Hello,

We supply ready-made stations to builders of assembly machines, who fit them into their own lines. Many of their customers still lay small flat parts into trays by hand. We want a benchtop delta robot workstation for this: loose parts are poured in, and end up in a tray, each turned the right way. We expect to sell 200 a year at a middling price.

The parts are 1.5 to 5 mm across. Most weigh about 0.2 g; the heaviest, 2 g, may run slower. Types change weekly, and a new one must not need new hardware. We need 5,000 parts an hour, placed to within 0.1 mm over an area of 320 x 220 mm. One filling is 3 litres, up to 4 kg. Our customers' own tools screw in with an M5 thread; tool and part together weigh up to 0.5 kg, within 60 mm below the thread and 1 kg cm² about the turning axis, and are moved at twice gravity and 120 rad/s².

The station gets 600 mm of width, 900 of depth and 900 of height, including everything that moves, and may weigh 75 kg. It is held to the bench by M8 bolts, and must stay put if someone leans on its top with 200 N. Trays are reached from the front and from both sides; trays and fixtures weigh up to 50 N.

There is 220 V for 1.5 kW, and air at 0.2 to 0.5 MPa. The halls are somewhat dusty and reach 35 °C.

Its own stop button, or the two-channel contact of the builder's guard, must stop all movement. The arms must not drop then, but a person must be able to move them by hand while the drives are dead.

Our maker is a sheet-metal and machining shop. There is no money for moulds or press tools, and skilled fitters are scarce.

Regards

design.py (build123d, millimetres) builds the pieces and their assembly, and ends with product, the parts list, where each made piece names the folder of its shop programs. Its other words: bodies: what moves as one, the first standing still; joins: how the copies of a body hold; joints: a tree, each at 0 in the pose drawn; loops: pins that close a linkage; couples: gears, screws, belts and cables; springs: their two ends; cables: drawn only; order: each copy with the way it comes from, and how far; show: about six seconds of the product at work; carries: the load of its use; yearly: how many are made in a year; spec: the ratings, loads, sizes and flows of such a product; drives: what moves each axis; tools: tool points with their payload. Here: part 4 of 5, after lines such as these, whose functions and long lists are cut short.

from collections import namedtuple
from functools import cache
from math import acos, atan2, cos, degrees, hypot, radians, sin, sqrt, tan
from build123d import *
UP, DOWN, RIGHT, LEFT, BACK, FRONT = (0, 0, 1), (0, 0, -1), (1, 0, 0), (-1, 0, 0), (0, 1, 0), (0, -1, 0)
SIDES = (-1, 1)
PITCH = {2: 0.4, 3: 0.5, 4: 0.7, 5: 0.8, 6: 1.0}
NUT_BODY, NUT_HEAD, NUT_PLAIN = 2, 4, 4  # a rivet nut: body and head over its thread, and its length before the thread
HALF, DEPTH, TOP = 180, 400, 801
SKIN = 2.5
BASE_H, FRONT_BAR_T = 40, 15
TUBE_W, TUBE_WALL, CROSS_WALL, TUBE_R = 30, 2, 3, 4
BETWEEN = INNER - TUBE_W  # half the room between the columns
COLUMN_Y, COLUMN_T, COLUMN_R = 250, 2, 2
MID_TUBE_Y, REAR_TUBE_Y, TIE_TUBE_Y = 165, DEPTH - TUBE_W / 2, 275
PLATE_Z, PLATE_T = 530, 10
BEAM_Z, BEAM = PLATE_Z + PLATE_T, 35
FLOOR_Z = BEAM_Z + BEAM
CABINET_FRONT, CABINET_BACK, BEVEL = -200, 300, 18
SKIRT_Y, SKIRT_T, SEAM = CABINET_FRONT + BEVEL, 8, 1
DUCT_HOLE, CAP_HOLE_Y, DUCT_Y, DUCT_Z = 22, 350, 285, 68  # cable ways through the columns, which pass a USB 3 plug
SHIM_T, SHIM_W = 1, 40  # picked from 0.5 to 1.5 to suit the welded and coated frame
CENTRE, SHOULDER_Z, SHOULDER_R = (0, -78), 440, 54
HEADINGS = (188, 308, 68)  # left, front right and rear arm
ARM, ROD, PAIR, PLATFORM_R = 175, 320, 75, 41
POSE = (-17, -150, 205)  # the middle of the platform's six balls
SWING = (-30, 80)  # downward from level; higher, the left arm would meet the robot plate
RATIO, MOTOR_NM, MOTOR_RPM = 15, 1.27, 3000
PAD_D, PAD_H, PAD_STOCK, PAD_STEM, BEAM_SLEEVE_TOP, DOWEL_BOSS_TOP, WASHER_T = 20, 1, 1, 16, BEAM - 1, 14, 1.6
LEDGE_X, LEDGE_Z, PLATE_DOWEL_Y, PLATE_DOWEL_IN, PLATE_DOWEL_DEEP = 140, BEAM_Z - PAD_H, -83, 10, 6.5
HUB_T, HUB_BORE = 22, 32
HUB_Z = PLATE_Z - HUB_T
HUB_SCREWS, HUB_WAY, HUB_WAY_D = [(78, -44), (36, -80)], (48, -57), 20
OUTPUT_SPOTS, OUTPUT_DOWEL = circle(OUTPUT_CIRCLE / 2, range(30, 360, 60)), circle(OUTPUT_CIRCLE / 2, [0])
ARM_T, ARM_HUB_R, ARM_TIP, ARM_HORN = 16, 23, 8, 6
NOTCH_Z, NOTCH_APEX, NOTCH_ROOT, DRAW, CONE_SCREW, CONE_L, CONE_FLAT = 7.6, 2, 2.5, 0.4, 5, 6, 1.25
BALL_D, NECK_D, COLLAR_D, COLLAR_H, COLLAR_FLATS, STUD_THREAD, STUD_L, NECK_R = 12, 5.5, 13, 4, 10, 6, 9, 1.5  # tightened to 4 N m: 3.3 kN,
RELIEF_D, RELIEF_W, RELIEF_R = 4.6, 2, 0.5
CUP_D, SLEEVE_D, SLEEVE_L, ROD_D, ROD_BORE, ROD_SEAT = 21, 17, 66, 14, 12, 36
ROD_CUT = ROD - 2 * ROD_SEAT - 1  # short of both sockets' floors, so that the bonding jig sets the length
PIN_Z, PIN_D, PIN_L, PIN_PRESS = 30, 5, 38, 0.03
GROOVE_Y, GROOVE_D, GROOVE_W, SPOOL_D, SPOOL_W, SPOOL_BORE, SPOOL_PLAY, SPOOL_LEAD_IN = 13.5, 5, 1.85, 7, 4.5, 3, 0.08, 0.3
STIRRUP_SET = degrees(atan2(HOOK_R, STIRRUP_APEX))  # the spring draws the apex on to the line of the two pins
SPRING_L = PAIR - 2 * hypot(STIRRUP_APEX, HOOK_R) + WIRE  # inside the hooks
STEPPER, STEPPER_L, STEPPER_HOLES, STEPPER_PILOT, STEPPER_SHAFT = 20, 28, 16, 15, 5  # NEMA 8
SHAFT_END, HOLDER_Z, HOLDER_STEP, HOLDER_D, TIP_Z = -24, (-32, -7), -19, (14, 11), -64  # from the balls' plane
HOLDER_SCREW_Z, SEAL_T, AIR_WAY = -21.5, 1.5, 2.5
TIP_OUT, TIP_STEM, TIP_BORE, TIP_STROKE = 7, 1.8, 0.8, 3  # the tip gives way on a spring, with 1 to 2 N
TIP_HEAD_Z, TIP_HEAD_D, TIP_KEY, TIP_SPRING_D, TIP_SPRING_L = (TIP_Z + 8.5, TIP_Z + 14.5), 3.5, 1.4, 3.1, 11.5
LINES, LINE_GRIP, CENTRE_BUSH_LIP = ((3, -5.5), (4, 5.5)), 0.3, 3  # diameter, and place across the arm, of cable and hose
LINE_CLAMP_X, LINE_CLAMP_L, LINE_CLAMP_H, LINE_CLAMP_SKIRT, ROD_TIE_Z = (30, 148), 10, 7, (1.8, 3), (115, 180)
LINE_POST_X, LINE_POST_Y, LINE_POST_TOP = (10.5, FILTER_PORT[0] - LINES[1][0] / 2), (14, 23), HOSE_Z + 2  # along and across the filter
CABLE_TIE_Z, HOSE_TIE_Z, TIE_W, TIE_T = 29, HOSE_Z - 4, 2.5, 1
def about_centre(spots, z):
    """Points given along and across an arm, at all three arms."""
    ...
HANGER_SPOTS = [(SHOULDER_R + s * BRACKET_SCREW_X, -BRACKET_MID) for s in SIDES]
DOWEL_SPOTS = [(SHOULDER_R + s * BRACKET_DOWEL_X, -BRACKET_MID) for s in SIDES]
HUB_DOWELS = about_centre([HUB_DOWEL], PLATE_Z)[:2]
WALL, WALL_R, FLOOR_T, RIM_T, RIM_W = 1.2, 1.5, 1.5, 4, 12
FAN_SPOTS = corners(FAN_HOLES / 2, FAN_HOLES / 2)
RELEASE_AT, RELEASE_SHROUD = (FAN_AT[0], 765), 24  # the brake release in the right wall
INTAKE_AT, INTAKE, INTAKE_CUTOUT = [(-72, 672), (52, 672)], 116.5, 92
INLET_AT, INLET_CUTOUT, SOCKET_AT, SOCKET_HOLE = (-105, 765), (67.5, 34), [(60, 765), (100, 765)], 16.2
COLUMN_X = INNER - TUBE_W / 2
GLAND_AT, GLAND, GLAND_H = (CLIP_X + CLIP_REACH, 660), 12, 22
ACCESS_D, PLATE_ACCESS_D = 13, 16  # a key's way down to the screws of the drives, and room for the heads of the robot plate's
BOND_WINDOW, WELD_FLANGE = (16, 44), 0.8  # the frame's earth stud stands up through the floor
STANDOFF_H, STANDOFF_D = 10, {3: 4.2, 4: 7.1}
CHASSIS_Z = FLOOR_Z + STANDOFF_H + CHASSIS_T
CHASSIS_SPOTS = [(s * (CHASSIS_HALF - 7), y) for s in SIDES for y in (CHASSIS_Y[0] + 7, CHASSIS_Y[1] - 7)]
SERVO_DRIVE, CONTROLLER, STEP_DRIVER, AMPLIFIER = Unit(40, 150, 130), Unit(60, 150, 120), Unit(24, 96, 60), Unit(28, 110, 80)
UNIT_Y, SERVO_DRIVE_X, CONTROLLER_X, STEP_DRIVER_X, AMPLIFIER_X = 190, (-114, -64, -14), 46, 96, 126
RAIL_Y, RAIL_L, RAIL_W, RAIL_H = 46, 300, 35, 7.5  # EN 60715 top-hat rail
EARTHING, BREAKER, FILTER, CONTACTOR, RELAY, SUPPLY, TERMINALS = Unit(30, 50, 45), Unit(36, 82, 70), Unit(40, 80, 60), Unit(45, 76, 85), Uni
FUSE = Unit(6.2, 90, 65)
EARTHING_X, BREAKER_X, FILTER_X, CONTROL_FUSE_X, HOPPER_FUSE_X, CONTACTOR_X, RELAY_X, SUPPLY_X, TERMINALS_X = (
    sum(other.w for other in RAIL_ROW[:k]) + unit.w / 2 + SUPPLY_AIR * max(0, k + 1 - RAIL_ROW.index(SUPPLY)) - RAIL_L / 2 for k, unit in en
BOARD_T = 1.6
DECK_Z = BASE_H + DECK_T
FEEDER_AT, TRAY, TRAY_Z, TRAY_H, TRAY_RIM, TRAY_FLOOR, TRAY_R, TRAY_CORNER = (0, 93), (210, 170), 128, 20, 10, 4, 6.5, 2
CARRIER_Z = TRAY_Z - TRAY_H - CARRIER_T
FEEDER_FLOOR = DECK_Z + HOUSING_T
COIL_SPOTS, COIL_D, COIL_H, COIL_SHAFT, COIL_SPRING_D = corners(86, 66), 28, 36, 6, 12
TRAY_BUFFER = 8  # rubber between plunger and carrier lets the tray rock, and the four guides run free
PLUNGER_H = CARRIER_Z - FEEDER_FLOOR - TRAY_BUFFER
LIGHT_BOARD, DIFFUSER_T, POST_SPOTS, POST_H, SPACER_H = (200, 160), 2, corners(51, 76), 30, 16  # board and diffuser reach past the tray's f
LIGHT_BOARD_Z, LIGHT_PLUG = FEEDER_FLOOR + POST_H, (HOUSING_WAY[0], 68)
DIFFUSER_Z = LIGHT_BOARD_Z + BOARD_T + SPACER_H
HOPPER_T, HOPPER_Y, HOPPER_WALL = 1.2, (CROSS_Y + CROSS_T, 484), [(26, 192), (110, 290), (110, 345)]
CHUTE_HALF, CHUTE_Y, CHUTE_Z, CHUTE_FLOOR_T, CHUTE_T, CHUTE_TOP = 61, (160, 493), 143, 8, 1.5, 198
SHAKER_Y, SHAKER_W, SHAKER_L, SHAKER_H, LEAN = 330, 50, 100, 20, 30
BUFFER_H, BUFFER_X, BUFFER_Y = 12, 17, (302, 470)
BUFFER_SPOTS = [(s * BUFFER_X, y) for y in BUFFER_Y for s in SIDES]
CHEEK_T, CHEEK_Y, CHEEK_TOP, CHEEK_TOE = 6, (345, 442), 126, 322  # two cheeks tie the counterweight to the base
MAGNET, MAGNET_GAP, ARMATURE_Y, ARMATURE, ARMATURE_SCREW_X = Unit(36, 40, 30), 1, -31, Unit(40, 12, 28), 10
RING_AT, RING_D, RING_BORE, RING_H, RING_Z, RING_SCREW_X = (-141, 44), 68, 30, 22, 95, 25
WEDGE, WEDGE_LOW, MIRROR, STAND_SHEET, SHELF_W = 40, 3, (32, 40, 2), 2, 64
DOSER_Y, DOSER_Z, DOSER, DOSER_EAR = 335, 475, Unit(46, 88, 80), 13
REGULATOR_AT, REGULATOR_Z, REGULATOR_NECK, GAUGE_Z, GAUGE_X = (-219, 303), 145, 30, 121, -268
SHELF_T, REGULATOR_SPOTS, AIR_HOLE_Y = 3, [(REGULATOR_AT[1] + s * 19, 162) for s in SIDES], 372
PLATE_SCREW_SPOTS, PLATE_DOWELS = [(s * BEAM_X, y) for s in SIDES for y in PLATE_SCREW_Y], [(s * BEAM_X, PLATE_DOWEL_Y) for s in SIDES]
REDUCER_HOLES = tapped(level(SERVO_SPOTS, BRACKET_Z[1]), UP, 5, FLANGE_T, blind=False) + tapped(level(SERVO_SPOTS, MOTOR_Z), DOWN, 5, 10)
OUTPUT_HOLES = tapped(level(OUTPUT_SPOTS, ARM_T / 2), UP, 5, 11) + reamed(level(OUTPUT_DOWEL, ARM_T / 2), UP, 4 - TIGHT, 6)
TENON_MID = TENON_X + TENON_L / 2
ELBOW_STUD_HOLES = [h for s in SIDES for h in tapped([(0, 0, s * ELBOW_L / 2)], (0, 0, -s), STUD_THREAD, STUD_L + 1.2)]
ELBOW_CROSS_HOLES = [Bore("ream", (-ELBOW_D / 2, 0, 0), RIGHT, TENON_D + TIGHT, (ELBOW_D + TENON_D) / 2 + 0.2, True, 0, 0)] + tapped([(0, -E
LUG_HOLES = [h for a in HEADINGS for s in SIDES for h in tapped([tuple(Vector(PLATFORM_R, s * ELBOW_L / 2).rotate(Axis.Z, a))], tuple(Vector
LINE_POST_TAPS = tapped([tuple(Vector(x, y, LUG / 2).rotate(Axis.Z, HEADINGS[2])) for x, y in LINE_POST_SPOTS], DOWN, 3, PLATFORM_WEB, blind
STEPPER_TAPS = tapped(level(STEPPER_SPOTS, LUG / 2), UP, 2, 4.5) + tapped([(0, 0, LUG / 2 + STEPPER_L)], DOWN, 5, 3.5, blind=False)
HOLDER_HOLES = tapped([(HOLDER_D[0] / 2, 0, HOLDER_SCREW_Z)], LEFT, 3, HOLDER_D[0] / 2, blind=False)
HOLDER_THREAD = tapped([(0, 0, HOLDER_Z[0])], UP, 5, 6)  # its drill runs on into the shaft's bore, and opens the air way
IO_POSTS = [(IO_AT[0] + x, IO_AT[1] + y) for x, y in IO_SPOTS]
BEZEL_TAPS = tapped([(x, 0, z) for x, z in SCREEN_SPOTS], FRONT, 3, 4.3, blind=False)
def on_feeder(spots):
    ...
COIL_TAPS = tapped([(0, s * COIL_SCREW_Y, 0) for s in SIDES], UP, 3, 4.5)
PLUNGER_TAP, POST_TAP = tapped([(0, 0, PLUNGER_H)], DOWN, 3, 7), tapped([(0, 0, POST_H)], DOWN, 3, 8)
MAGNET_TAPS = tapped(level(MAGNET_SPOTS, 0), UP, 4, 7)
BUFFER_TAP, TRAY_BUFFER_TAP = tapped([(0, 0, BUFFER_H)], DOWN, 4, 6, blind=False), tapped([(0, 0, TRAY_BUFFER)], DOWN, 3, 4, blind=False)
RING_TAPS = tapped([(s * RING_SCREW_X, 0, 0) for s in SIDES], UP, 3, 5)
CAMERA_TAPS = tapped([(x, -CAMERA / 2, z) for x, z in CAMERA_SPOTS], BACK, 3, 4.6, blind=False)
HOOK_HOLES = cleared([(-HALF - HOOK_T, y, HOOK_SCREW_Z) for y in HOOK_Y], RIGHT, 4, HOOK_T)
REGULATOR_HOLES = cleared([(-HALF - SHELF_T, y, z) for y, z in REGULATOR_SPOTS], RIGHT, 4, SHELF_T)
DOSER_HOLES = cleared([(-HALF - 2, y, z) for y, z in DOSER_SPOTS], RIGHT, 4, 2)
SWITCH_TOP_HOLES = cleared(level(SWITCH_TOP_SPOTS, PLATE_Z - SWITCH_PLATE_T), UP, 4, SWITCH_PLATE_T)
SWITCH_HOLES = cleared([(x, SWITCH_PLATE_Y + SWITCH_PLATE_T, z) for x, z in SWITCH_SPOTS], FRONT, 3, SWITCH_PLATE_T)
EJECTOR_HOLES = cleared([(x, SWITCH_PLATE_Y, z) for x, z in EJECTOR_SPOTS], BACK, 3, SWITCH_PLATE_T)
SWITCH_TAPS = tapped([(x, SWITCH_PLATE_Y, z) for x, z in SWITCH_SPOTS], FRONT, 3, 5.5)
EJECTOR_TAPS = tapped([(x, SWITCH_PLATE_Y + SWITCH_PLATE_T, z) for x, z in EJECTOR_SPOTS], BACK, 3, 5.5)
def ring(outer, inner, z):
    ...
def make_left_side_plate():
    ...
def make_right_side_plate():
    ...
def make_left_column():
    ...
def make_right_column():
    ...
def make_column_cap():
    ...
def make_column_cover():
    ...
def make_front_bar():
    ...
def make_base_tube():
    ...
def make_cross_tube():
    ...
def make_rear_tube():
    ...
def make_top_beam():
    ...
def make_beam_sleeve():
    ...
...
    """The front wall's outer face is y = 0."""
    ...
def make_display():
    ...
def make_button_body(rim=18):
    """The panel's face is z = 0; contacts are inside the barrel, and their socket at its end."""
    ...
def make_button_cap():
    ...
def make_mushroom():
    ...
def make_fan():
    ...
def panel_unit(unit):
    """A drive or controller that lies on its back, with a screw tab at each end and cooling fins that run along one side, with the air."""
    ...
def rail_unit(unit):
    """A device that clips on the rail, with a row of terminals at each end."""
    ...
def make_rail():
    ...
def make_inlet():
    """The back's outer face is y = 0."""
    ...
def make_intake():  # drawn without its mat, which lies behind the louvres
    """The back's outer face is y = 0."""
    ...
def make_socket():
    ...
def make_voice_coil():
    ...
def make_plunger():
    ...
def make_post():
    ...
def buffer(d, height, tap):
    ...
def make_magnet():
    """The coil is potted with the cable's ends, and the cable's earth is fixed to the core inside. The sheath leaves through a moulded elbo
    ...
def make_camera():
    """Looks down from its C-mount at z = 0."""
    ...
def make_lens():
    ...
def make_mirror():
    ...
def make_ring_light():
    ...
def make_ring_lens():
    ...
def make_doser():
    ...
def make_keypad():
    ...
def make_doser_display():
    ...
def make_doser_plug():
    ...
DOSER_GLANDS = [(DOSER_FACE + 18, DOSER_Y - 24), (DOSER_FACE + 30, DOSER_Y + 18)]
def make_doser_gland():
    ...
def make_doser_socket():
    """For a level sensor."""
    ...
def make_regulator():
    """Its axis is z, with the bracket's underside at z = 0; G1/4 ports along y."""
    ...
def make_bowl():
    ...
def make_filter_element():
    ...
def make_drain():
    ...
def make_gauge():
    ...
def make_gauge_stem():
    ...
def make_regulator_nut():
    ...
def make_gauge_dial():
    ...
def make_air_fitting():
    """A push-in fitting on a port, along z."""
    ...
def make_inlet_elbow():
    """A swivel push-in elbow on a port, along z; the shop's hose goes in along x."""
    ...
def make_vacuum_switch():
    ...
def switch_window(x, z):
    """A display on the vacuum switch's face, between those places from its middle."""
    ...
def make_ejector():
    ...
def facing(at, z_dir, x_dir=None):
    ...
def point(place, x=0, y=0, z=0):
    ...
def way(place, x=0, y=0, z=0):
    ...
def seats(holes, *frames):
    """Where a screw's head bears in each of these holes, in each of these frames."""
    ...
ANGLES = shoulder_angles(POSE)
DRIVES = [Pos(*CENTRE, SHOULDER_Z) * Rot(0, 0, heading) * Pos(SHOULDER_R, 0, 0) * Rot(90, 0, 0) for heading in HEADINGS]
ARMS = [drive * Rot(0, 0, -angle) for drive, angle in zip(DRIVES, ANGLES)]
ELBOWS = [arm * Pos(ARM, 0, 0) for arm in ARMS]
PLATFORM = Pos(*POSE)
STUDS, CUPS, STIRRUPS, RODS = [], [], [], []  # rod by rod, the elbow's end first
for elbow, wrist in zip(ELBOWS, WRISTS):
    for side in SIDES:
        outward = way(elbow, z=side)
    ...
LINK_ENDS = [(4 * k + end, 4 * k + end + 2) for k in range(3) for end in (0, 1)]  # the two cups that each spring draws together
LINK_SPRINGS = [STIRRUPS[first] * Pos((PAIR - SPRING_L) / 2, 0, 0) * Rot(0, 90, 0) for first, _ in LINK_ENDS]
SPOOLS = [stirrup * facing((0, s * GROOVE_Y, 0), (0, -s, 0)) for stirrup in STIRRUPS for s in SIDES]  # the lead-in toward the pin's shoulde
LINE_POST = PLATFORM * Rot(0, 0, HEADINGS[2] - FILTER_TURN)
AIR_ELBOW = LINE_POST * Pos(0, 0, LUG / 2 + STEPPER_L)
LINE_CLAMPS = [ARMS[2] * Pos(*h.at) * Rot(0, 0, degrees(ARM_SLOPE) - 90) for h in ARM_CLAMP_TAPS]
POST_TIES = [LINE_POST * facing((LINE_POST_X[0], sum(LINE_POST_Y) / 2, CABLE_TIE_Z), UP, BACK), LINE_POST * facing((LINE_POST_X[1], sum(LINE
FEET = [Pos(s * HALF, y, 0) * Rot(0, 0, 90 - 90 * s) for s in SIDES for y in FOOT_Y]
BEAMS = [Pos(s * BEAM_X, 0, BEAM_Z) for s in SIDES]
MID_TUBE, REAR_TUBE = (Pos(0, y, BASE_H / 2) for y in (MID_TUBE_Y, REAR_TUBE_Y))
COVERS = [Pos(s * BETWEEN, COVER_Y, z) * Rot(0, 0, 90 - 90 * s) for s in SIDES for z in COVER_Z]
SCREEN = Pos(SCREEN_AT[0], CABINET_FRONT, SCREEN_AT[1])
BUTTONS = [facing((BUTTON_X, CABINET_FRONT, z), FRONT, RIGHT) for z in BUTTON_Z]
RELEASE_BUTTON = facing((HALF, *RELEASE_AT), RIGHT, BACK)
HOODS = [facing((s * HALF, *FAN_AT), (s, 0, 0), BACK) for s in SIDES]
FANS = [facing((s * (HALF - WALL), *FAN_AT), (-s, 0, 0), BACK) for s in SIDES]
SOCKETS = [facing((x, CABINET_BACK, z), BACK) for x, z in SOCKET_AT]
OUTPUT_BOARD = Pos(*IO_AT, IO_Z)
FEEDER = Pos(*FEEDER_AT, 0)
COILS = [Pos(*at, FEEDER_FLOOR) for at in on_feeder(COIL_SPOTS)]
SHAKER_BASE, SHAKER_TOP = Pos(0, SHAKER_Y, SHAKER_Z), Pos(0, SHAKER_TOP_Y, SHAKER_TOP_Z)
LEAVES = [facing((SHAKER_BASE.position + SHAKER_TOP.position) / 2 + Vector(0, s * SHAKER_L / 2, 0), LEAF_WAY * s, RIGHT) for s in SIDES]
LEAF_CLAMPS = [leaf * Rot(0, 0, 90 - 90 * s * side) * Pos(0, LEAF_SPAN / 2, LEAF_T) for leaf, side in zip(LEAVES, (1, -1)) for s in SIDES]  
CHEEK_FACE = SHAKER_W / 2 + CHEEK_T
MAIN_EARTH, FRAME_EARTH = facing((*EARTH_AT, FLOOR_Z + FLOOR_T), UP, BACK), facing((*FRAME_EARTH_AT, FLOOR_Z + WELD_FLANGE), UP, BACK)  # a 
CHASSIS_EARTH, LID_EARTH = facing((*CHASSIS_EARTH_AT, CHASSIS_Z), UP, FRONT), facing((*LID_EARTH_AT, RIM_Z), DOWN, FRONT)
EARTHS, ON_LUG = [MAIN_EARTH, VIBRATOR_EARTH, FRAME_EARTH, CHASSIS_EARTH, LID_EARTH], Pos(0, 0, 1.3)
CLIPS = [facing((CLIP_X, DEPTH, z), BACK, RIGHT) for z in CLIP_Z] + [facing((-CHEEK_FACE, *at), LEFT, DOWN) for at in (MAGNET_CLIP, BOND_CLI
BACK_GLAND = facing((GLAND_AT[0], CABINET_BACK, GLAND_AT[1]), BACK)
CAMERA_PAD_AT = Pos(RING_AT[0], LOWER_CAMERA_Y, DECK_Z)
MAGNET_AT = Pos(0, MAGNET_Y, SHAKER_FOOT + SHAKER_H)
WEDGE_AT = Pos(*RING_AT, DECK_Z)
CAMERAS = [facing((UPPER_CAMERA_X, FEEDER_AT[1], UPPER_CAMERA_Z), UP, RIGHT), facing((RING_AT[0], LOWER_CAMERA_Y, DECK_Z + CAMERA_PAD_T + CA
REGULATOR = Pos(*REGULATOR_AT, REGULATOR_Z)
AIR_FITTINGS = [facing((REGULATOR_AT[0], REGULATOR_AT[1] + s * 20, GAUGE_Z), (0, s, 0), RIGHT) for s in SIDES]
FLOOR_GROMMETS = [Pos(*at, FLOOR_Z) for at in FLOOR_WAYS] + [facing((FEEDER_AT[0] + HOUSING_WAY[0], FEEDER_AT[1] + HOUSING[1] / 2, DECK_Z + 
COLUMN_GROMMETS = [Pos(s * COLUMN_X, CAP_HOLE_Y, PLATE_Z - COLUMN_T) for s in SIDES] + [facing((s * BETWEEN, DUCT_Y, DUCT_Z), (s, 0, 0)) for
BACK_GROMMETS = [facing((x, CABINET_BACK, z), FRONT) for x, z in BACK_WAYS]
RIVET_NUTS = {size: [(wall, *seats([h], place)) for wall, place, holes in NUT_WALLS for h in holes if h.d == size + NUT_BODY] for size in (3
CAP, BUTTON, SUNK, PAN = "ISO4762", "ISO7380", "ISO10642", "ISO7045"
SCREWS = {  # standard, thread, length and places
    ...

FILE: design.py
    "Hook screw": (CAP, 4, 12, seats(HOOK_HOLES)),
    "Regulator screw": (CAP, 4, 12, seats(REGULATOR_HOLES)),
    "Controller screw": (BUTTON, 4, 12, seats(DOSER_HOLES)),
    "Switch bracket screw": (CAP, 4, 10, seats(SWITCH_TOP_HOLES)),
    "Air unit screw": (CAP, 3, 6, seats(SWITCH_HOLES + EJECTOR_HOLES)),
}
CONE_TOP = NOTCH_APEX + CONE_FLAT / 2 + CONE_L
ELBOW_SCREWS = [arm * place for arm in ARMS for place in (facing((TENON_MID - NOTCH_Z, CONE_TOP, 0), BACK), facing((ARM, -CONE_TOP - DRAW, 0), FRONT))]
HOLDER_SCREW = PLATFORM * facing((STEPPER_SHAFT / 2 - 0.51 + 5, 0, HOLDER_SCREW_Z), RIGHT)


def each(piece, places):
    return [place * piece for place in places]


def screws(name):
    standard, size, length, places = SCREWS[name]
    return each({CAP: cap_screw, BUTTON: button_screw, SUNK: sunk_screw, PAN: pan_screw}[standard](size, length), places)


if __name__ == "__main__":
    button_body, button_cap = make_button_body(), make_button_cap()
    assembly = Compound(children=[
        Location() * make_left_side_plate(),  # Left side plate-1
        Location() * make_right_side_plate(),  # Right side plate-1
        Location() * make_left_column(),  # Left column-1
        Location() * make_right_column(),  # Right column-1
        *each(make_column_cap(), [Pos(s * COLUMN_X, CAP_HOLE_Y, PLATE_Z - COLUMN_T) for s in SIDES]),  # Column cap
        Location() * make_front_bar(),  # Front bar-1
        *each(make_base_tube(), [Pos(s * COLUMN_X, FRONT_BAR_T, BASE_H / 2) for s in SIDES]),  # Base tube
        *each(make_cross_tube(), [MID_TUBE, Pos(0, TIE_TUBE_Y, BEAM_Z - TUBE_W / 2) * Rot(-90, 0, 0)]),  # Cross tube
        REAR_TUBE * make_rear_tube(),  # Rear tube-1
        *each(make_top_beam(), BEAMS),  # Top beam
        *each(make_beam_sleeve(), [Pos(*at, BEAM_Z) for at in PLATE_SCREW_SPOTS]),  # Beam sleeve
        *each(make_dowel_boss(), [Pos(*at, BEAM_Z) for at in PLATE_DOWELS]),  # Dowel boss
        Pos(0, CABINET_BACK - BEAM / 2, BEAM_Z + BEAM / 2) * make_rear_beam(),  # Rear beam-1
        Pos(0, SKIRT_Y, BEAM_Z) * make_skirt_bar(),  # Skirt bar-1
        *each(make_foot(), FEET),  # Foot
        *each(rivet_nut(3), [place for _, place in RIVET_NUTS[3]]),  # M3 rivet nut
        *each(rivet_nut(4), [place for _, place in RIVET_NUTS[4]]),  # M4 rivet nut
        *each(rivet_nut(5), [place for _, place in RIVET_NUTS[5]]),  # M5 rivet nut
        *each(make_column_cover(), COVERS),  # Column cover
        Location() * make_cross_plate(),  # Cross plate-1
        *each(make_cross_plate_shim(), [Pos(s * (BETWEEN - SHIM_T / 2), 0, 0) for s in SIDES]),  # Cross plate shim

        Location() * make_robot_plate(),  # Robot plate-1
        *each(dowel(5, 16), [facing((*at, LEDGE_Z + PLATE_DOWEL_IN), DOWN) for at in PLATE_DOWELS]),  # Plate dowel
        *each(ring(12, 6.4, (0, WASHER_T)), [Pos(*at, BEAM_Z + BEAM_SLEEVE_TOP) for at in PLATE_SCREW_SPOTS]),  # Plate washer
        Location() * make_hub(),  # Hub-1
        *each(dowel(5, 16), [Pos(x, y, z - 8) for x, y, z in HUB_DOWELS]),  # Hub dowel
        *each(make_drive_bracket(), DRIVES),  # Drive bracket
        *each(dowel(5, 16), [Pos(*at) for at in about_centre(DOWEL_SPOTS, HUB_Z - 8)]),  # Bracket dowel
        *each(make_reducer_housing(), DRIVES),  # Reducer housing
        *each(make_reducer_output(), ARMS),  # Reducer output
        *each(make_reducer_input(), DRIVES),  # Reducer sun

        *each(ball_bearing(42, 30, 7), [drive * Pos(0, 0, z) for drive in DRIVES for z, _ in REDUCER_BEARINGS]),  # Output bearing
        *each(make_output_seal(), DRIVES),  # Output seal
        *each(make_servo_housing(), DRIVES),  # Servo housing
        *each(ring(52, 30, (118, 161)), DRIVES),  # Servo stator
        *each(make_servo_rotor(), DRIVES),  # Servo rotor
        *each(ball_bearing(32, 15, 10), [drive * Pos(0, 0, MOTOR_BEARING_Z[0][0]) for drive in DRIVES]),  # Servo front bearing
        *each(ball_bearing(26, 10, 8), [drive * Pos(0, 0, MOTOR_BEARING_Z[1][0]) for drive in DRIVES]),  # Servo rear bearing
        *each(ring(50, 10.4, (172, 188)), DRIVES),  # Servo brake
        *each(make_servo_encoder(), DRIVES),  # Servo encoder
        *each(make_servo_end_cap(), DRIVES),  # Servo end cap
        *each(make_upper_arm(), ARMS),  # Upper arm
        *each(dowel(4, 12), [arm * Pos(*OUTPUT_DOWEL[0], ARM_T / 2 - 6) for arm in ARMS]),  # Arm dowel
        *each(make_elbow_tenon(), [arm * facing((TENON_MID, 0, 0), RIGHT) for arm in ARMS]),  # Elbow tenon
        *each(make_elbow_pin(), ELBOWS),  # Elbow pin
        *each(make_cone_screw(), ELBOW_SCREWS),  # Elbow set screw, thread lock
        *each(make_ball_stud(), STUDS),  # Ball stud
        *each(make_rod_end(), CUPS),  # Rod end
        *each(make_liner(), [cup * Rot(0, 90, 0) for cup in CUPS]),  # Liner
        *each(make_spring_pin(), [cup * Pos(0, 0, PIN_Z) * Rot(90, 0, 0) for cup in CUPS]),  # Spring pin
        *each(ring(ROD_D, ROD_BORE, (0, ROD_CUT)), RODS),  # Forearm rod
        *each(make_line_clamp(), LINE_CLAMPS),  # Line clamp
        *each(make_rod_tie(), [CUPS[10] * Pos(0, 0, z) * Rot(0, 0, -90) for z in ROD_TIE_Z]),  # Rod cable tie
        *each(make_spool(), SPOOLS),  # Spool
        *each(make_stirrup(), [stirrup * Rot(0, STIRRUP_SET, 0) for stirrup in STIRRUPS]),  # Stirrup
        *each(make_link_spring(), LINK_SPRINGS),  # Link spring
        PLATFORM * make_platform(),  # Platform-1
        PLATFORM * make_nozzle_motor(),  # Nozzle motor-1
        PLATFORM * ring(18, 10.4, STEPPER_STACK),  # Nozzle stator-1
        *each(ball_bearing(11, 5, 4), [PLATFORM * Pos(0, 0, z) for z in STEPPER_BEARING_Z]),  # Nozzle bearing
        PLATFORM * make_nozzle_shaft(),  # Nozzle rotor-1
        PLATFORM * make_nozzle_holder(),  # Nozzle holder-1
        HOLDER_SCREW * set_screw(3, 5),  # Holder set screw, thread lock-1
        PLATFORM * ring(17, 5, (HOLDER_Z[0] - SEAL_T, HOLDER_Z[0])),  # Nozzle washer-1
        PLATFORM * make_nozzle(),  # Suction nozzle-1
        PLATFORM * make_nozzle_tip(),  # Suction nozzle tip-1
        PLATFORM * Pos(0, 0, TIP_HEAD_Z[1]) * ring(TIP_SPRING_D, AIR_WAY, (0, TIP_SPRING_L)),  # Nozzle spring-1
        AIR_ELBOW * make_air_elbow(),  # Air elbow-1
        AIR_ELBOW * make_line_filter(),  # Line filter-1
        LINE_POST * make_line_post(),  # Line post-1
        POST_TIES[0] * post_tie(LINE_POST_Y[1] - LINE_POST_Y[0] - 2 * TIE_T, LINES[0][0]),  # Post cable tie-1
        POST_TIES[1] * post_tie(LINE_POST_TOP - HOSE_TIE_Z, LINES[1][0]),  # Post hose tie-1

        Location() * make_cabinet_floor(),  # Cabinet floor-1
        Location() * make_cabinet_wall(),  # Cabinet wall-1
        Location() * make_cabinet_back(),  # Cabinet back-1
        Location() * make_cabinet_rim(),  # Cabinet rim-1
        Location() * make_lid(),  # Lid-1
        *each(make_vent_hood(), HOODS),  # Vent hood
        *each(make_fan(), FANS),  # Fan
        *each(ring(4, 3, (-5, 0)), [hood * facing((*at, 0), DOWN) for hood in HOODS for at in FAN_SPOTS]),  # Hood insert
        SCREEN * make_touch_panel(),  # Touch panel-1
        SCREEN * make_display(),  # Touch panel glass-1
        BUTTONS[0] * button_body,  # Stop button-1
        BUTTONS[0] * make_mushroom(),  # Stop mushroom-1
        *each(button_body, BUTTONS[1:]),  # Push button
        BUTTONS[1] * button_cap,  # Yellow cap-1
        BUTTONS[2] * button_cap,  # Red cap-1
        BUTTONS[3] * button_cap,  # Green cap-1
        RELEASE_BUTTON * make_button_body(RELEASE_SHROUD),  # Brake release button-1
        RELEASE_BUTTON * button_cap,  # Brake release cap-1
        *each(nut(22, 26, 4), [button * Pos(0, 0, -WALL - 4) for button in (*BUTTONS, RELEASE_BUTTON)]),  # Button nut
        Pos(INLET_AT[0], CABINET_BACK, INLET_AT[1]) * make_inlet(),  # Mains inlet-1
        *each(make_intake(), [Pos(x, CABINET_BACK, z) for x, z in INTAKE_AT]),  # Intake grille
        BACK_GLAND * make_gland(),  # Cable gland-1
        BACK_GLAND * Pos(0, 0, -WALL - 4) * nut(GLAND, 17, 4),  # Gland nut-1
        *each(cable_clip(6), CLIPS[:4]),  # Cable clip
        CLIPS[4] * cable_clip(3),  # Earth wire clip-1
        *each(make_blanking_plug(), [Pos(*at) for at in about_centre(HANGER_SPOTS, FLOOR_Z)]),  # Blanking plug
        FRAME_EARTH * Pos(0, 0, -WELD_FLANGE) * make_weld_stud(),  # Frame earth stud-1
        *each(make_socket(), SOCKETS),  # Panel socket
        *each(nut(16, 19, 3), [socket * Pos(0, 0, -WALL - 3) for socket in SOCKETS]),  # Socket nut
        *each(make_earth_stud(), [MAIN_EARTH * Pos(0, 0, -FLOOR_T), LID_EARTH * Pos(0, 0, -WALL)]),  # Earth stud
        *each(make_toothed_washer(), EARTHS),  # Earth washer
        *each(make_earth_lug(), [earth * Pos(0, 0, 0.5) for earth in EARTHS]),  # Earth lug
        *each(nut(4, 7, 3.2), [earth * ON_LUG for earth in (MAIN_EARTH, LID_EARTH, FRAME_EARTH)]),  # Earth nut
        *each(ring(STANDOFF_D[4], 4, (0, STANDOFF_H)), [Pos(*at, FLOOR_Z) for at in CHASSIS_SPOTS]),  # Chassis standoff
        *each(ring(STANDOFF_D[3], 3, (0, STANDOFF_H)), [Pos(*at, FLOOR_Z) for at in IO_POSTS]),  # Board standoff
        Location() * make_chassis(),  # Chassis-1
        *each(panel_unit(SERVO_DRIVE), [Pos(x, UNIT_Y, CHASSIS_Z) for x in SERVO_DRIVE_X]),  # Servo driver
        Pos(CONTROLLER_X, UNIT_Y, CHASSIS_Z) * panel_unit(CONTROLLER),  # Motion controller-1
        Pos(STEP_DRIVER_X, UNIT_Y, CHASSIS_Z) * panel_unit(STEP_DRIVER),  # Stepper driver-1
        Pos(AMPLIFIER_X, UNIT_Y, CHASSIS_Z) * panel_unit(AMPLIFIER),  # Coil amplifier-1
        Pos(0, RAIL_Y, CHASSIS_Z) * make_rail(),  # Mounting rail-1
        Pos(EARTHING_X, RAIL_Y, CHASSIS_Z) * rail_unit(EARTHING),  # Earth terminal block-1
        Pos(BREAKER_X, RAIL_Y, CHASSIS_Z) * rail_unit(BREAKER),  # Circuit breaker-1
        Pos(FILTER_X, RAIL_Y, CHASSIS_Z) * rail_unit(FILTER),  # Mains filter-1
        *each(rail_unit(FUSE), [Pos(x, RAIL_Y, CHASSIS_Z) for x in (CONTROL_FUSE_X, HOPPER_FUSE_X)]),  # Fuse terminal
        Pos(CONTACTOR_X, RAIL_Y, CHASSIS_Z) * rail_unit(CONTACTOR),  # Contactor-1
        Pos(RELAY_X, RAIL_Y, CHASSIS_Z) * rail_unit(RELAY),  # Safety relay-1
        Pos(SUPPLY_X, RAIL_Y, CHASSIS_Z) * rail_unit(SUPPLY),  # Power supply-1
        Pos(TERMINALS_X, RAIL_Y, CHASSIS_Z) * rail_unit(TERMINALS),  # Terminal block-1
        OUTPUT_BOARD * make_output_board(),  # Output board-1
        *each(grommet(FLOOR_T), FLOOR_GROMMETS),  # Floor grommet
        *each(grommet(WALL), BACK_GROMMETS),  # Back grommet
        *each(grommet(COLUMN_T), COLUMN_GROMMETS),  # Column grommet
        facing((-HALF, AIR_HOLE_Y, GAUGE_Z), RIGHT) * grommet(SKIN),  # Hose grommet-1
        *each(ring(HUB_WAY_D + 0.4, HUB_WAY_D - 3, (0, 12)), [Pos(*at) for at in about_centre([HUB_WAY], HUB_Z)]),  # Cable bush
        Pos(*CENTRE, HUB_Z) * Rot(0, 0, HEADINGS[2] + 180) * make_centre_bush(),  # Centre bush-1

        Location() * make_table(),  # Table-1
        Location() * make_left_fence(),  # Left fence-1
        Location() * make_rear_fence(),  # Rear fence-1
        Location() * make_table_bracket(),  # Table bracket-1
        Location() * make_gusset(),  # Gusset-1

        Location() * make_deck(),  # Deck-1
        FEEDER * Pos(0, 0, DECK_Z) * make_feeder_housing(),  # Feeder housing-1
        *each(make_voice_coil(), COILS),  # Voice coil
        *each(make_plunger(), COILS),  # Voice coil plunger
        *each(buffer(TRAY_BUFFER, TRAY_BUFFER, TRAY_BUFFER_TAP), [coil * Pos(0, 0, PLUNGER_H) for coil in COILS]),  # Tray buffer
        *each(make_tray_spring(), [coil * Pos(0, 0, COIL_H) for coil in COILS]),  # Tray spring
        *each(make_post(), [Pos(*at, FEEDER_FLOOR) for at in on_feeder(POST_SPOTS)]),  # Board post
        FEEDER * Pos(0, 0, LIGHT_BOARD_Z) * make_backlight_board(),  # Backlight board-1
        *each(ring(6, 3.2, (0, SPACER_H)), [Pos(*at, LIGHT_BOARD_Z + BOARD_T) for at in on_feeder(POST_SPOTS)]),  # Diffuser spacer
        FEEDER * Pos(0, 0, DIFFUSER_Z) * make_diffuser(),  # Diffuser-1
        FEEDER * Pos(0, 0, CARRIER_Z) * make_tray_carrier(),  # Tray carrier-1
        FEEDER * Pos(0, 0, TRAY_Z - TRAY_H) * make_feeder_tray(),  # Feeder tray-1

        Location() * make_hopper_front(),  # Hopper front-1
        Location() * make_hopper_back(),  # Hopper back-1
        *each(make_hopper_side(), [Pos(0, sum(HOPPER_Y) / 2, 0) * Rot(0, 0, angle) for angle in (0, 180)]),  # Hopper side
        Location() * make_chute_floor(),  # Chute floor-1
        *each(make_chute_side(), [Pos(-CHUTE_HALF - CHUTE_T, 0, 0), Pos(CHUTE_HALF, 0, 0)]),  # Chute side
        Location() * make_chute_back(),  # Chute back-1
        Location() * make_chute_gate(),  # Chute gate-1
        Location() * make_chute_carrier(),  # Chute carrier-1
        SHAKER_BASE * make_vibrator_base(),  # Vibrator base-1
        Location() * make_counterweight(),  # Counterweight-1
        *each(make_vibrator_cheek(), [Pos(s * (CHEEK_FACE - CHEEK_T / 2), 0, 0) for s in SIDES]),  # Vibrator cheek
        SHAKER_TOP * make_vibrator_top(),  # Vibrator top-1
        SHAKER_TOP * Pos(0, ARMATURE_Y, -SHAKER_H / 2) * make_armature(),  # Armature-1
        MAGNET_AT * make_magnet(),  # Electromagnet-1
        *each(make_vibrator_leaf(), LEAVES),  # Vibrator leaf
        *each(make_leaf_clamp(), LEAF_CLAMPS),  # Leaf clamp
        *each(buffer(15, BUFFER_H, BUFFER_TAP), [Pos(*at, DECK_Z) for at in BUFFER_SPOTS]),  # Rubber buffer

        CAMERAS[0] * make_camera(),  # Upper camera-1
        CAMERAS[1] * make_camera(),  # Lower camera-1
        *each(make_lens(), [CAMERAS[0], CAMERAS[1] * Rot(0, 0, 180)]),  # Lens
        Location() * make_camera_hanger(),  # Camera hanger-1
        CAMERA_PAD_AT * make_camera_pad(),  # Camera pad-1
        WEDGE_AT * make_mirror_wedge(),  # Mirror wedge-1
        WEDGE_AT * facing((0, 0, WEDGE_LOW + WEDGE / 2), (0, 1, 1), RIGHT) * make_mirror(),  # Mirror-1
        WEDGE_AT * make_light_stand(),  # Light stand-1
        Pos(*RING_AT, RING_Z) * make_ring_light(),  # Ring light-1
        Pos(*RING_AT, RING_Z) * make_ring_lens(),  # Ring light lens-1

        Location() * make_doser(),  # Hopper controller-1
        Location() * make_keypad(),  # Controller keypad-1
        Location() * make_doser_display(),  # Controller display-1
        Location() * make_doser_plug(),  # Controller plug-1
        Location() * make_doser_socket(),  # Controller socket-1
        *each(make_doser_gland(), [Pos(*at, DOSER_Z - DOSER.h / 2) for at in DOSER_GLANDS]),  # Controller gland
        Location() * make_hook(),  # Hook-1
        Location() * make_regulator_bracket(),  # Regulator bracket-1
        REGULATOR * make_regulator(),  # Air regulator-1
        REGULATOR * make_regulator_nut(),  # Regulator nut-1
        REGULATOR * make_bowl(),  # Filter bowl-1
        REGULATOR * make_filter_element(),  # Filter element-1
        REGULATOR * make_drain(),  # Bowl drain-1
        REGULATOR * make_gauge(),  # Pressure gauge-1
        REGULATOR * make_gauge_stem(),  # Gauge stem-1
        REGULATOR * make_gauge_dial(),  # Gauge dial-1
        AIR_FITTINGS[0] * make_inlet_elbow(),  # Air inlet elbow-1
        AIR_FITTINGS[1] * make_air_fitting(),  # Air fitting-1
        Location() * make_switch_bracket(),  # Switch bracket-1
        Location() * make_vacuum_switch(),  # Vacuum switch-1
        Location() * switch_window((-11, 11), (-0.5, 9)),  # Vacuum switch display-1
        Location() * switch_window((-4, 11), (-7.5, -2)),  # Vacuum switch set-point display-1
        Location() * make_ejector(),  # Vacuum ejector-1

        *screws("Cover screw"),  # Cover screw
        *screws("Cross plate screw"),  # Cross plate screw
        *screws("Plate screw, thread lock"),  # Plate screw, thread lock
        *screws("Hub screw"),  # Hub screw
        *screws("Bracket screw"),  # Bracket screw
        *screws("Reducer screw, thread lock"),  # Reducer screw, thread lock
        *screws("Sun clamp screw"),  # Sun clamp screw
        *screws("Motor screw, thread lock"),  # Motor screw, thread lock
        *screws("Arm screw, thread lock"),  # Arm screw, thread lock
        *screws("Stepper screw, thread lock"),  # Stepper screw, thread lock
        *screws("Line clamp screw, thread lock"),  # Line clamp screw, thread lock
        *screws("Line post screw, thread lock"),  # Line post screw, thread lock
        *screws("Cabinet screw"),  # Cabinet screw
        *screws("Lid screw"),  # Lid screw
        *screws("Fan screw"),  # Fan screw
        *screws("Screen screw"),  # Screen screw
        *screws("Chassis screw"),  # Chassis screw
        *screws("Unit screw, thread lock"),  # Unit screw, thread lock
        *screws("Rail screw"),  # Rail screw
        *screws("Board screw"),  # Board screw
        *screws("Table screw"),  # Table screw
        *screws("Fence screw"),  # Fence screw
        *screws("Gusset screw"),  # Gusset screw
        *screws("Table bracket screw"),  # Table bracket screw
        *screws("Deck screw"),  # Deck screw
        *screws("Wedge screw"),  # Wedge screw
        *screws("Lower camera screw"),  # Lower camera screw
        *screws("Camera pad screw"),  # Camera pad screw
        *screws("Upper camera screw"),  # Upper camera screw
        *screws("Hanger screw"),  # Hanger screw
        *screws("Light stand screw"),  # Light stand screw
        *screws("Ring light screw"),  # Ring light screw
        *screws("Diffuser screw"),  # Diffuser screw
        *screws("Carrier screw, thread lock"),  # Carrier screw, thread lock
        *screws("Tray screw, thread lock"),  # Tray screw, thread lock
        *screws("Hopper screw"),  # Hopper screw
        *screws("Chute screw, thread lock"),  # Chute screw, thread lock
        *screws("Chute side screw, thread lock"),  # Chute side screw, thread lock
        *screws("Gate screw, thread lock"),  # Gate screw, thread lock
        *screws("Leaf screw, thread lock"),  # Leaf screw, thread lock
        *screws("Armature screw, thread lock"),  # Armature screw, thread lock
        *screws("Cheek screw, thread lock"),  # Cheek screw, thread lock
        *screws("Earth screw, thread lock"),  # Earth screw, thread lock
        *screws("Clip screw"),  # Clip screw
        *screws("Vibrator clip screw, thread lock"),  # Vibrator clip screw, thread lock
        *screws("Coil screw, thread lock"),  # Coil screw, thread lock
        *screws("Chassis earth screw"),  # Chassis earth screw
        *screws("Magnet screw, thread lock"),  # Magnet screw, thread lock
        *screws("Buffer screw, thread lock"),  # Buffer screw, thread lock
        *screws("Counterweight screw, thread lock"),  # Counterweight screw, thread lock
        *screws("Hook screw"),  # Hook screw
        *screws("Regulator screw"),  # Regulator screw
        *screws("Controller screw"),  # Controller screw
        *screws("Switch bracket screw"),  # Switch bracket screw
        *screws("Air unit screw"),  # Air unit screw
    ])


# ================================================================ product
def made(material, finish, **more):
    return {"material": material, "finish": finish, **more}


def bought(name, finish, material, grams, holes=(), studs=(), **more):
    """A unit that is sold as such. holes: its tapped holes; studs: its outside threads, as (d, pitch, from, to)."""
    threads = [{"male": False, "d": h.d, "pitch": PITCH[h.d], "from": h.at, "to": Vector(h.at) + Vector(h.along) * h.depth} for h in holes if h.kind == "tap"]
    threads += [thread(True, *stud) for stud in studs] + more.pop("threads", [])
    return {"bought": name, "finish": finish, "material": material, "grams": grams, **({"threads": threads} if threads else {}), **more}


def thread(male, d, pitch, low, high):
    return {"male": male, "d": d, "pitch": pitch, "from": (0, 0, low), "to": (0, 0, high)}


def planned(holes):
    return bought("", "", "", 0, holes)["threads"]


STEEL, SHEET, STAINLESS, ALUMINIUM = "mild steel S235", "steel DC01", "stainless steel 304", "aluminium 6061-T6"
WHITE, BLACK, BRIGHT, SATIN = "#ececec paint", "#1c1c1e paint", "aluminium", "stainless steel"
DYED_BLACK, DYED_DARK, DYED_GREY = (f"{colour} anodised aluminium" for colour in ("#1c1c1e", "#3a3a3c", "#7a7a7c"))
REDUCER = "planetary reducer, size 60, 15:1, flange output, 3 arcmin, 30 N m rated"
MOTOR = "AC servo motor 60 mm, 220 V 400 W, 1.27 N m at 3000 rpm, with 24 V brake 1.3 N m and 17 bit multi-turn absolute encoder"
STEPPER_MOTOR = "hollow-shaft stepper motor NEMA 8, 0.6 A, 0.02 N m, with absolute encoder and rotary air union"
# A change part: the same body is sold with tips from a 0.1 bore, for parts of 0.2, to a 6 mm rubber cup (2.5 N), for parts of 15; this tip holds 0.045 N, for parts of 1.5 to 5
NOZZLE = "sprung vacuum pick-up nozzle M5, 1.5 mm tip, keyed, 3 mm stroke at 1 to 2 N"
COIL = "voice coil actuator 28 mm with guided shaft, 24 V 8 W, 8 N, 1.5 mm stroke"
PANEL = "touch panel 9 inch, 24 V 12 W"
STOP, PUSH = "emergency stop button 22 mm, two NC contacts, 24 V", "push button 22 mm, one NO contact, 24 V"
RELEASE = "shrouded push button 22 mm, spring return, two NO contacts, 24 V 3 A"
RING_LIGHT = "red LED ring light 68 mm, 24 V 3 W"
DOSING = "variable-frequency vibratory feeder controller 220 V 1.5 A, 40 to 400 Hz"
AIR_UNIT = "filter regulator G1/4, 0.05 to 0.85 MPa, with gauge and fittings"
VACUUM_SWITCH = "digital vacuum switch 30 mm, 24 V 1 W"
C_MOUNT = (25.4, 0.794, 0, 4)
BRIGHT_SCREWS = ("Hub screw", "Hook screw", "Regulator screw", "Switch bracket screw", "Cover screw")

MADE = {
    **{name: made(STEEL, WHITE) for name in ("Left side plate", "Right side plate", "Left column", "Right column", "Column cap", "Front bar", "Base tube", "Cross tube", "Rear tube", "Top beam", "Beam sleeve", "Dowel boss", "Rear beam", "Skirt bar", "Foot")},
    **{name: made(SHEET, WHITE) for name in ("Column cover", "Cabinet floor", "Cabinet wall", "Cabinet back", "Cabinet rim", "Lid", "Feeder housing")},
    **{name: made(STAINLESS, SATIN) for name in ("Cross plate", "Cross plate shim", "Hopper front", "Hopper back", "Hopper side", "Chute side", "Chute back", "Light stand", "Hook", "Regulator bracket", "Switch bracket", "Spring pin", "Link spring", "Tray spring")},
    "Stirrup": made("stainless spring steel 301", SATIN),
    "Elbow tenon": made("alloy steel 42CrMo4", "blackened steel"),
    **{name: made(ALUMINIUM, BRIGHT) for name in ("Left fence", "Rear fence", "Tray carrier", "Chute floor", "Chute gate", "Chute carrier", "Vibrator top")},
    **{name: made(ALUMINIUM, DYED_BLACK) for name in ("Drive bracket", "Table bracket", "Gusset", "Mirror wedge", "Camera pad")},
    "Robot plate": made(ALUMINIUM, DYED_GREY),
    "Hub": made(ALUMINIUM, DYED_DARK),
    "Table": made(ALUMINIUM, DYED_GREY),
    "Deck": made(ALUMINIUM, DYED_DARK),
    "Upper arm": made("aluminium 7075-T6", DYED_BLACK),
    "Elbow pin": made(ALUMINIUM, BRIGHT, threads=planned(ELBOW_STUD_HOLES + ELBOW_CROSS_HOLES)),
    "Platform": made(ALUMINIUM, BRIGHT, threads=planned(LUG_HOLES + LINE_POST_TAPS)),
    "Ball stud": made("stainless steel 420", SATIN, threads=[thread(True, STUD_THREAD, PITCH[STUD_THREAD], -RELIEF_W, -STUD_L)]),  # screwed in with thread lock
    "Rod end": made(ALUMINIUM, DYED_DARK),
    **{name: made("acetal (POM)", "white plastic") for name in ("Liner", "Spool")},
    "Nozzle holder": made(ALUMINIUM, BRIGHT, threads=planned(HOLDER_THREAD + HOLDER_HOLES)),
    "Vent hood": made("PA12", "#6e6e70 plastic"),
    **{name: made("PA12", "black plastic") for name in ("Line clamp", "Line post")},
    "Chassis": made("aluminium 5052-H32", BRIGHT),
    "Camera hanger": made("aluminium 5052-H32", DYED_BLACK),
    "Feeder tray": made("acetal (POM)", "white plastic"),
    "Diffuser": made("acrylic", "white plastic"),
    **{name: made(STEEL, "zinc steel") for name in ("Vibrator base", "Counterweight", "Vibrator cheek", "Armature", "Leaf clamp")},
    "Vibrator leaf": made("spring steel", "blackened steel"),
    "Output board": made("FR4", "green"),
    "Backlight board": made("FR4", "white"),
}
BOUGHT = {
    **{name: {"bought": f"{standard} M{size}x{length}", **({"finish": "zinc steel"} if name in BRIGHT_SCREWS else {})} for name, (standard, size, length, _) in SCREWS.items()},

    **{f"M{size} rivet nut": bought(f"countersunk blind rivet nut M{size}", "zinc steel", "steel", size * 0.35, threads=[thread(False, size, PITCH[size], -NUT_PLAIN, -NUT_PLAIN - 2 * (size - 1))]) for size in RIVET_NUTS},
    "Hood insert": {"bought": "INSERT M3x5"},
    "Earth washer": bought("toothed lock washer DIN 6798 A4.3", "zinc steel", "steel", 0.12),
    "Bracket dowel": {"bought": "ISO2338 5x16"},
    "Arm dowel": {"bought": "ISO2338 4x12"},
    "Hub dowel": {"bought": "ISO2338 5x16"},
    "Plate dowel": {"bought": "ISO2338 5x16"},
    "Plate washer": {"bought": "ISO7089 M6"},
    "Elbow set screw, thread lock": bought(f"cone-point set screw ISO 4027 M{CONE_SCREW} x {CONE_L}", "blackened steel", "steel", 0.6, studs=[(CONE_SCREW, PITCH[CONE_SCREW], 0, -4)]),
    "Holder set screw, thread lock": {"bought": "ISO4026 M3x5"},
    "Earth stud": {"bought": "STUD M4x12"},
    "Frame earth stud": bought("weld stud ISO 13918 PT M4 x 12", "copper", "steel", 1.3, studs=[(4, 0.7, WELD_FLANGE, 12)]),  # masked while the frame is coated
    "Cable gland": {"bought": f"GLAND M{GLAND}"},
    "Gland nut": bought("gland lock nut M12 x 1.5", "black plastic", "PA6", 0.7, threads=[thread(False, GLAND, 1.5, 0, 4)]),
    "Cable clip": bought("P-clip for a 6 mm cable, M4", "black plastic", "PA6", 0.6),
    "Earth wire clip": bought("P-clip for a 3 mm cable, M4", "black plastic", "PA6", 0.4),
    "Blanking plug": bought(f"blind rubber grommet for a {ACCESS_D} hole in {FLOOR_T} sheet", "black rubber", "rubber EPDM", 0.8),
    "Intake grille": bought("snap-in intake grille with G3 dust mat, for a 92 square cut-out", "#6e6e70 plastic", "ABS", 55),
    "Earth nut": {"bought": "ISO4032 M4"},
    "Chassis standoff": {"bought": f"STANDOFF M4x{STANDOFF_H}"},
    "Board standoff": {"bought": f"STANDOFF M3x{STANDOFF_H}"},
    "Earth lug": bought("ring terminal M4 for 2.5 mm2", "tin", "copper", 1),
    "Reducer housing": bought(REDUCER, BRIGHT, "steel", 540, REDUCER_HOLES),
    "Reducer output": bought(REDUCER, "steel", "steel", 330, OUTPUT_HOLES),
    "Reducer sun": bought(REDUCER, "steel", "steel", 70, SUN_TAP),
    "Output bearing": bought(REDUCER, "chrome", "steel", 26),
    "Output seal": bought(REDUCER, "black rubber", "rubber NBR", 5),
    "Servo housing": bought(MOTOR, BLACK, "aluminium", 330),
    "Servo stator": bought(MOTOR, "copper", "steel", 470),
    "Servo rotor": bought(MOTOR, "steel", "steel", 290),
    "Servo front bearing": bought(MOTOR, "chrome", "steel", 30),
    "Servo rear bearing": bought(MOTOR, "chrome", "steel", 19),
    "Servo brake": bought(MOTOR, "zinc steel", "steel", 230),
    "Servo encoder": bought(MOTOR, "#1f5c3a plastic", "PBT", 35),
    "Servo end cap": bought(MOTOR, "#262628 plastic", "PBT", 80),
    "Forearm rod": bought(f"carbon fibre tube {ROD_D} x {ROD_BORE}, cut to {ROD_CUT}", "#141414 plastic", "carbon fibre", 16),
    **{name: bought("cable tie 2.5 x 140", "black plastic", "PA6", 0.4, flexible=True) for name in ("Rod cable tie", "Post cable tie", "Post hose tie")},
    "Nozzle motor": bought(STEPPER_MOTOR, BLACK, "aluminium", 30, STEPPER_TAPS),
    "Nozzle stator": bought(STEPPER_MOTOR, "copper", "steel", 20),
    "Nozzle bearing": bought(STEPPER_MOTOR, "chrome", "steel", 1.5),
    "Nozzle rotor": bought(STEPPER_MOTOR, "steel", "steel", 12),
    "Nozzle washer": bought("fibre sealing washer 5 x 17", "#c8232c plastic", "fibre", 0.5),  # drawn as the nozzle's thread squeezes it
    "Suction nozzle": bought(NOZZLE, "blackened steel", "stainless steel", 6, studs=[(5, 0.8, HOLDER_Z[0] - SEAL_T, HOLDER_Z[0] + 5)]),
    "Suction nozzle tip": bought(NOZZLE, "blackened steel", "stainless steel", 0.5),
    "Nozzle spring": bought(NOZZLE, SATIN, "stainless steel", 0.06),
    "Air elbow": bought("swivel elbow M5 with 4 mm stem", "#e08a12 paint", "brass", 7, studs=[(5, 0.8, 0, -3)]),
    "Line filter": bought("vacuum filter with side outlet, push-in 4 mm", "black plastic", "PBT", 4),
    "Fan": bought("axial fan 80 x 25, 24 V 2 W", "black plastic", "PBT", 80),
    "Touch panel": bought(PANEL, "#0c0c0c plastic", "aluminium", 1150, BEZEL_TAPS),
    "Touch panel glass": bought(PANEL, "#93a1b5 plastic", "glass", 110),
    "Stop button": bought(STOP, "chrome", "zinc", 55, studs=[(22, 1, 0, -22)]),
    "Stop mushroom": bought(STOP, "#e00c0c plastic", "PA6", 12),
    "Push button": bought(PUSH, "chrome", "zinc", 45, studs=[(22, 1, 0, -22)]),
    "Yellow cap": bought(PUSH, "#e6dc0a plastic", "PC", 3),
    "Red cap": bought(PUSH, "#c81e24 plastic", "PC", 3),
    "Green cap": bought(PUSH, "#0ad21e plastic", "PC", 3),
    "Brake release button": bought(RELEASE, "chrome", "zinc", 52, studs=[(22, 1, 0, -22)]),
    "Brake release cap": bought(RELEASE, "white plastic", "PC", 3),
    "Button nut": bought("panel nut M22 x 1", "chrome", "brass", 7, threads=[thread(False, 22, 1, 0, 4)]),
    "Mains inlet": bought("snap-in mains inlet IEC C20 with two-pole switch and 16 A thermal fuse, 250 V", "black plastic", "PA6", 70),
    "Panel socket": bought("panel socket M16, 8 poles", "chrome", "brass", 18, studs=[(16, 1, 0, -16)]),
    "Socket nut": bought("panel nut M16 x 1", "chrome", "brass", 3, threads=[thread(False, 16, 1, 0, 3)]),
    "Servo driver": bought("AC servo driver 220 V, 2.8 A rated, 8.5 A peak, EtherCAT, with its own control supply, two STO inputs and the encoder's battery", "#2b2d31 plastic", "aluminium", 750),
    "Motion controller": bought("fanless vision and motion controller 24 V 30 W", BRIGHT, "aluminium", 1100),
    "Stepper driver": bought("closed-loop stepper driver 24 V 1.5 A", BLACK, "aluminium", 150),
    "Coil amplifier": bought("four-channel voice coil amplifier 24 V 2 A", "#30507c paint", "aluminium", 260),
    "Mounting rail": bought("top-hat rail EN 60715 35 x 7.5", "zinc steel", "steel", 95),
    "Circuit breaker": bought("clip-on circuit breaker C16 with 30 mA residual current trip, two poles, 230 V", "#e4e4e0 plastic", "PA6", 220),
    "Mains filter": bought("clip-on mains filter 250 V 16 A, with earth terminal", "#b4b6b8 plastic", "PA6", 240),
    "Fuse terminal": bought("clip-on two-level terminal 250 V, 4 mm2: ceramic fuse 5 x 20 T2A in the live, and a through neutral", "#9a9a96 plastic", "PA6", 35),
    "Contactor": bought("clip-on contactor 18 A AC-3, 32 A AC-1, with mirror contact, coil 24 V 3 W", "#5a5c60 plastic", "PA6", 330),
    "Safety relay": bought("clip-on safety relay, two channels, monitored reset, five 6 A safety contacts and a signal contact, 24 V 3 W", "#e8c414 plastic", "PA6", 300),
    "Earth terminal block": bought("clip-on protective earth terminal block, 12 ways of 2.5 mm2", "#7cb83c plastic", "PA6", 75),
    "Power supply": bought("clip-on power supply 220 V to 24 V, 150 W", "#3a5f96 plastic", "PC", 520),
    "Terminal block": bought("clip-on terminal block for 24 V, 8 fused ways of 1 to 3 A with their returns", "#9a9a96 plastic", "PA6", 90),
    **{name: bought(f"slit rubber grommet for a {DUCT_HOLE} hole in {sheet} sheet", "black rubber", "rubber EPDM", 1) for name, sheet in (("Floor grommet", FLOOR_T), ("Back grommet", WALL), ("Column grommet", COLUMN_T), ("Hose grommet", SKIN))},
    "Cable bush": bought("rubber cable bush for a 20 hole, 12 long", "black rubber", "rubber EPDM", 1.5),
    "Centre bush": bought(f"split rubber cable bush for a {HUB_BORE} hole, with ways that grip 3 and 4 mm", "black rubber", "rubber EPDM", 32),
    "Voice coil": bought(COIL, "zinc steel", "steel", 115, COIL_TAPS),
    "Voice coil plunger": bought(COIL, "copper", "copper", 30, PLUNGER_TAP),
    "Tray buffer": bought("rubber buffer 8 x 8, M3 male and female", "black rubber", "rubber NR", 1.5, TRAY_BUFFER_TAP, [(3, 0.5, 0, -5)]),
    "Board post": bought("hexagon spacer M3 x 30, male and female", "brass", "brass", 6, POST_TAP, [(3, 0.5, 0, -6)]),
    "Diffuser spacer": bought("spacer sleeve 6 x 3.2 x 16", "white plastic", "PA6", 0.4),
    "Electromagnet": bought("potted vibrator electromagnet 220 V 20 VA, IP65, with moulded-in cable 3 x 1 mm2 and earthed core", "blackened steel", "steel", 290, MAGNET_TAPS),
    "Rubber buffer": bought("rubber buffer 15 x 12, 45 Shore A, 50 N/mm, M4 male and female", "black rubber", "rubber NR", 6, BUFFER_TAP, [(4, 0.7, 0, -5)]),
    "Upper camera": bought("camera 12 megapixels, C-mount, USB 3, 3 W", BLACK, "aluminium", 70, CAMERA_TAPS, threads=[thread(False, *C_MOUNT)]),
    "Lower camera": bought("camera 1.3 megapixels, C-mount, USB 3, 2 W", BLACK, "aluminium", 65, CAMERA_TAPS, threads=[thread(False, *C_MOUNT)]),
    "Lens": bought("C-mount lens 12 mm", BLACK, "aluminium", 60, studs=[C_MOUNT]),
    "Mirror": bought("front-surface mirror 32 x 40 x 2", "chrome", "glass", 6),
    "Ring light": bought(RING_LIGHT, "#2c2c2e paint", "aluminium", 100, RING_TAPS),
    "Ring light lens": bought(RING_LIGHT, "#e81010 plastic", "acrylic", 3),
    "Hopper controller": bought(DOSING, "#d67c0a paint", "aluminium", 340),
    "Controller keypad": bought(DOSING, "#8c8e92 plastic", "PET", 8),
    "Controller display": bought(DOSING, "#e01818 plastic", "acrylic", 1),
    "Controller plug": bought(DOSING, "#46c81e plastic", "PA6", 3),
    "Controller gland": bought(DOSING, "black plastic", "PA6", 3),
    "Controller socket": bought(DOSING, "chrome", "brass", 4),
    "Air regulator": bought(AIR_UNIT, "#101010 paint", "aluminium", 170, studs=[(REGULATOR_NECK, 1.5, 0, 12)]),
    "Regulator nut": bought("panel nut M30 x 1.5", "#dc1410 plastic", "acetal", 4, threads=[thread(False, REGULATOR_NECK, 1.5, SHELF_T, 12)]),
    "Filter bowl": bought(AIR_UNIT, "clear", "PC", 14),
    "Filter element": bought(AIR_UNIT, "brass", "bronze", 12),
    "Bowl drain": bought(AIR_UNIT, "chrome", "brass", 5),
    "Pressure gauge": bought(AIR_UNIT, "#101010 paint", "steel", 45),
    "Gauge stem": bought(AIR_UNIT, "brass", "brass", 6),
    "Gauge dial": bought(AIR_UNIT, "white plastic", "PC", 2),
    "Air fitting": bought(AIR_UNIT, "chrome", "brass", 14),
    "Air inlet elbow": bought(AIR_UNIT, "chrome", "brass", 20),
    "Vacuum switch": bought(VACUUM_SWITCH, "#d9d6cf plastic", "PBT", 40, SWITCH_TAPS),
    **{name: bought(VACUUM_SWITCH, "#e01818 plastic", "acrylic", 0.1) for name in ("Vacuum switch display", "Vacuum switch set-point display")},
    "Vacuum ejector": bought("vacuum ejector with supply and blow-off valves, 24 V 2 W, 0.2 to 0.5 MPa", "black plastic", "PBT", 75, EJECTOR_TAPS),
}


def of(piece, *numbers):
    """Names of copies, counted from 0."""
    return [f"{piece}-{n + 1}" for n in numbers or [0]]


def batch(piece, size, k=0):
    """The k-th set of that many copies."""
    return of(piece, *range(size * k, size * (k + 1)))


def one(*pieces, k=0):
    return [f"{piece}-{k + 1}" for piece in pieces]


def pairs(first, others, kind):
    return [[first, other, kind] for other in others]


# ---------------------------------------------------------------- bodies and joints
ARM_NAMES = ("left", "right", "rear")
ROD_NAMES = [f"{arm} rod {n}" for arm in ARM_NAMES for n in (1, 2)]
LINK_NAMES = [f"{arm} {end} link" for arm in ARM_NAMES for end in ("upper", "lower")]

bodies = {"frame": one("Front bar")}
joints, loops, couples, drives, springs = [], [], [], [], []
for k, name in enumerate(ARM_NAMES):
    bodies[f"{name} arm"] = one("Upper arm", "Reducer output", "Arm dowel", "Elbow tenon", "Elbow pin", k=k) + batch("Elbow set screw, thread lock", 2, k) + batch("Arm screw, thread lock", 6, k) + of("Ball stud", 4 * k, 4 * k + 2)
    bodies[f"{name} rotor"] = one("Servo rotor", "Reducer sun", "Sun clamp screw", k=k)
    axle = {"type": "hinge", "on": "frame", "at": DRIVES[k].position, "axis": way(DRIVES[k], z=-1)}
    joints += [{"name": f"{name} shoulder", "moves": f"{name} arm", **axle, "range": [round(end - ANGLES[k], 1) for end in SWING]}, {"name": f"{name} motor", "moves": f"{name} rotor", **axle}]
    couples.append({"follows": f"{name} motor", "drive": f"{name} shoulder", "ratio": RATIO, "between": one("Reducer sun", "Reducer output", k=k), "unit": True})
    drives.append({"joint": f"{name} shoulder", "by": one("Servo stator", "Servo rotor", k=k), "rated": round(MOTOR_NM * RATIO * 0.94), "peak": 50, "speed": MOTOR_RPM * 6 / RATIO, "brake": True})
for k, name in enumerate(ROD_NAMES):
    upper, lower = CUPS[2 * k], CUPS[2 * k + 1]
    bodies[name] = of("Forearm rod", k) + batch("Rod end", 2, k) + batch("Liner", 2, k) + batch("Spring pin", 2, k)
    joints.append({"name": f"{name} elbow", "type": "ball", "on": f"{ARM_NAMES[k // 2]} arm", "moves": name, "at": upper.position, "axis": way(STUDS[2 * k], z=1)})
    if k == 0:
        joints.append({"name": "platform ball", "type": "ball", "on": name, "moves": "platform", "at": lower.position, "axis": way(STUDS[1], z=1)})
    else:
        loops.append({"type": "ball", "between": [name, "platform"], "at": lower.position, "axis": way(STUDS[2 * k + 1], z=1)})
bodies["platform"] = one("Platform", "Nozzle motor", "Nozzle stator", "Air elbow", "Line filter") + batch("Nozzle bearing", 2) + batch("Stepper screw, thread lock", 4) + of("Ball stud", *range(1, 12, 2))
for k, (name, (first, second)) in enumerate(zip(LINK_NAMES, LINK_ENDS)):
    bodies[name] = of("Stirrup", first, second) + batch("Spool", 2, first) + batch("Spool", 2, second) + of("Link spring", k)
    joints.append({"name": name, "type": "hinge", "on": ROD_NAMES[first // 2], "moves": name, "at": STIRRUPS[first].position, "axis": way(STIRRUPS[first], y=1)})
    loops += [{"between": [name, ROD_NAMES[second // 2]], "at": point(STIRRUPS[second], y=s * GROOVE_Y), "axis": way(STIRRUPS[second], y=1)} for s in SIDES]
    springs.append({"copy": f"Link spring-{k + 1}", "from": [name, LINK_SPRINGS[k].position], "to": [name, point(LINK_SPRINGS[k], z=SPRING_L)]})
bodies["rear arm"] += batch("Line clamp", 2) + batch("Line clamp screw, thread lock", 2)
bodies["platform"] += one("Line post", "Post cable tie", "Post hose tie") + batch("Line post screw, thread lock", 2)
bodies["rear rod 2"] += batch("Rod cable tie", 2)
bodies["nozzle"] = one("Nozzle rotor", "Nozzle holder", "Holder set screw, thread lock", "Nozzle washer", "Suction nozzle")
joints.append({"name": "nozzle turn", "type": "hinge", "on": "platform", "moves": "nozzle", "at": POSE, "axis": UP, "range": [-180, 180]})
drives.append({"joint": "nozzle turn", "by": one("Nozzle stator", "Nozzle rotor"), "rated": 0.014, "peak": 0.02, "speed": 1800})
bodies["tip"] = one("Suction nozzle tip")
bodies["nozzle"] += one("Nozzle spring")
joints.append({"name": "tip give", "type": "slide", "on": "nozzle", "moves": "tip", "at": point(PLATFORM, z=TIP_HEAD_Z[0]), "axis": UP, "range": [0, TIP_STROKE]})
springs.append({"copy": "Nozzle spring-1", "from": ["tip", point(PLATFORM, z=TIP_HEAD_Z[1])], "to": ["nozzle", point(PLATFORM, z=TIP_HEAD_Z[1] + TIP_SPRING_L)]})
bodies["tray"] = one("Feeder tray", "Tray carrier") + batch("Voice coil plunger", 4) + batch("Tray buffer", 4) + batch("Carrier screw, thread lock", 4) + batch("Tray screw, thread lock", 6)
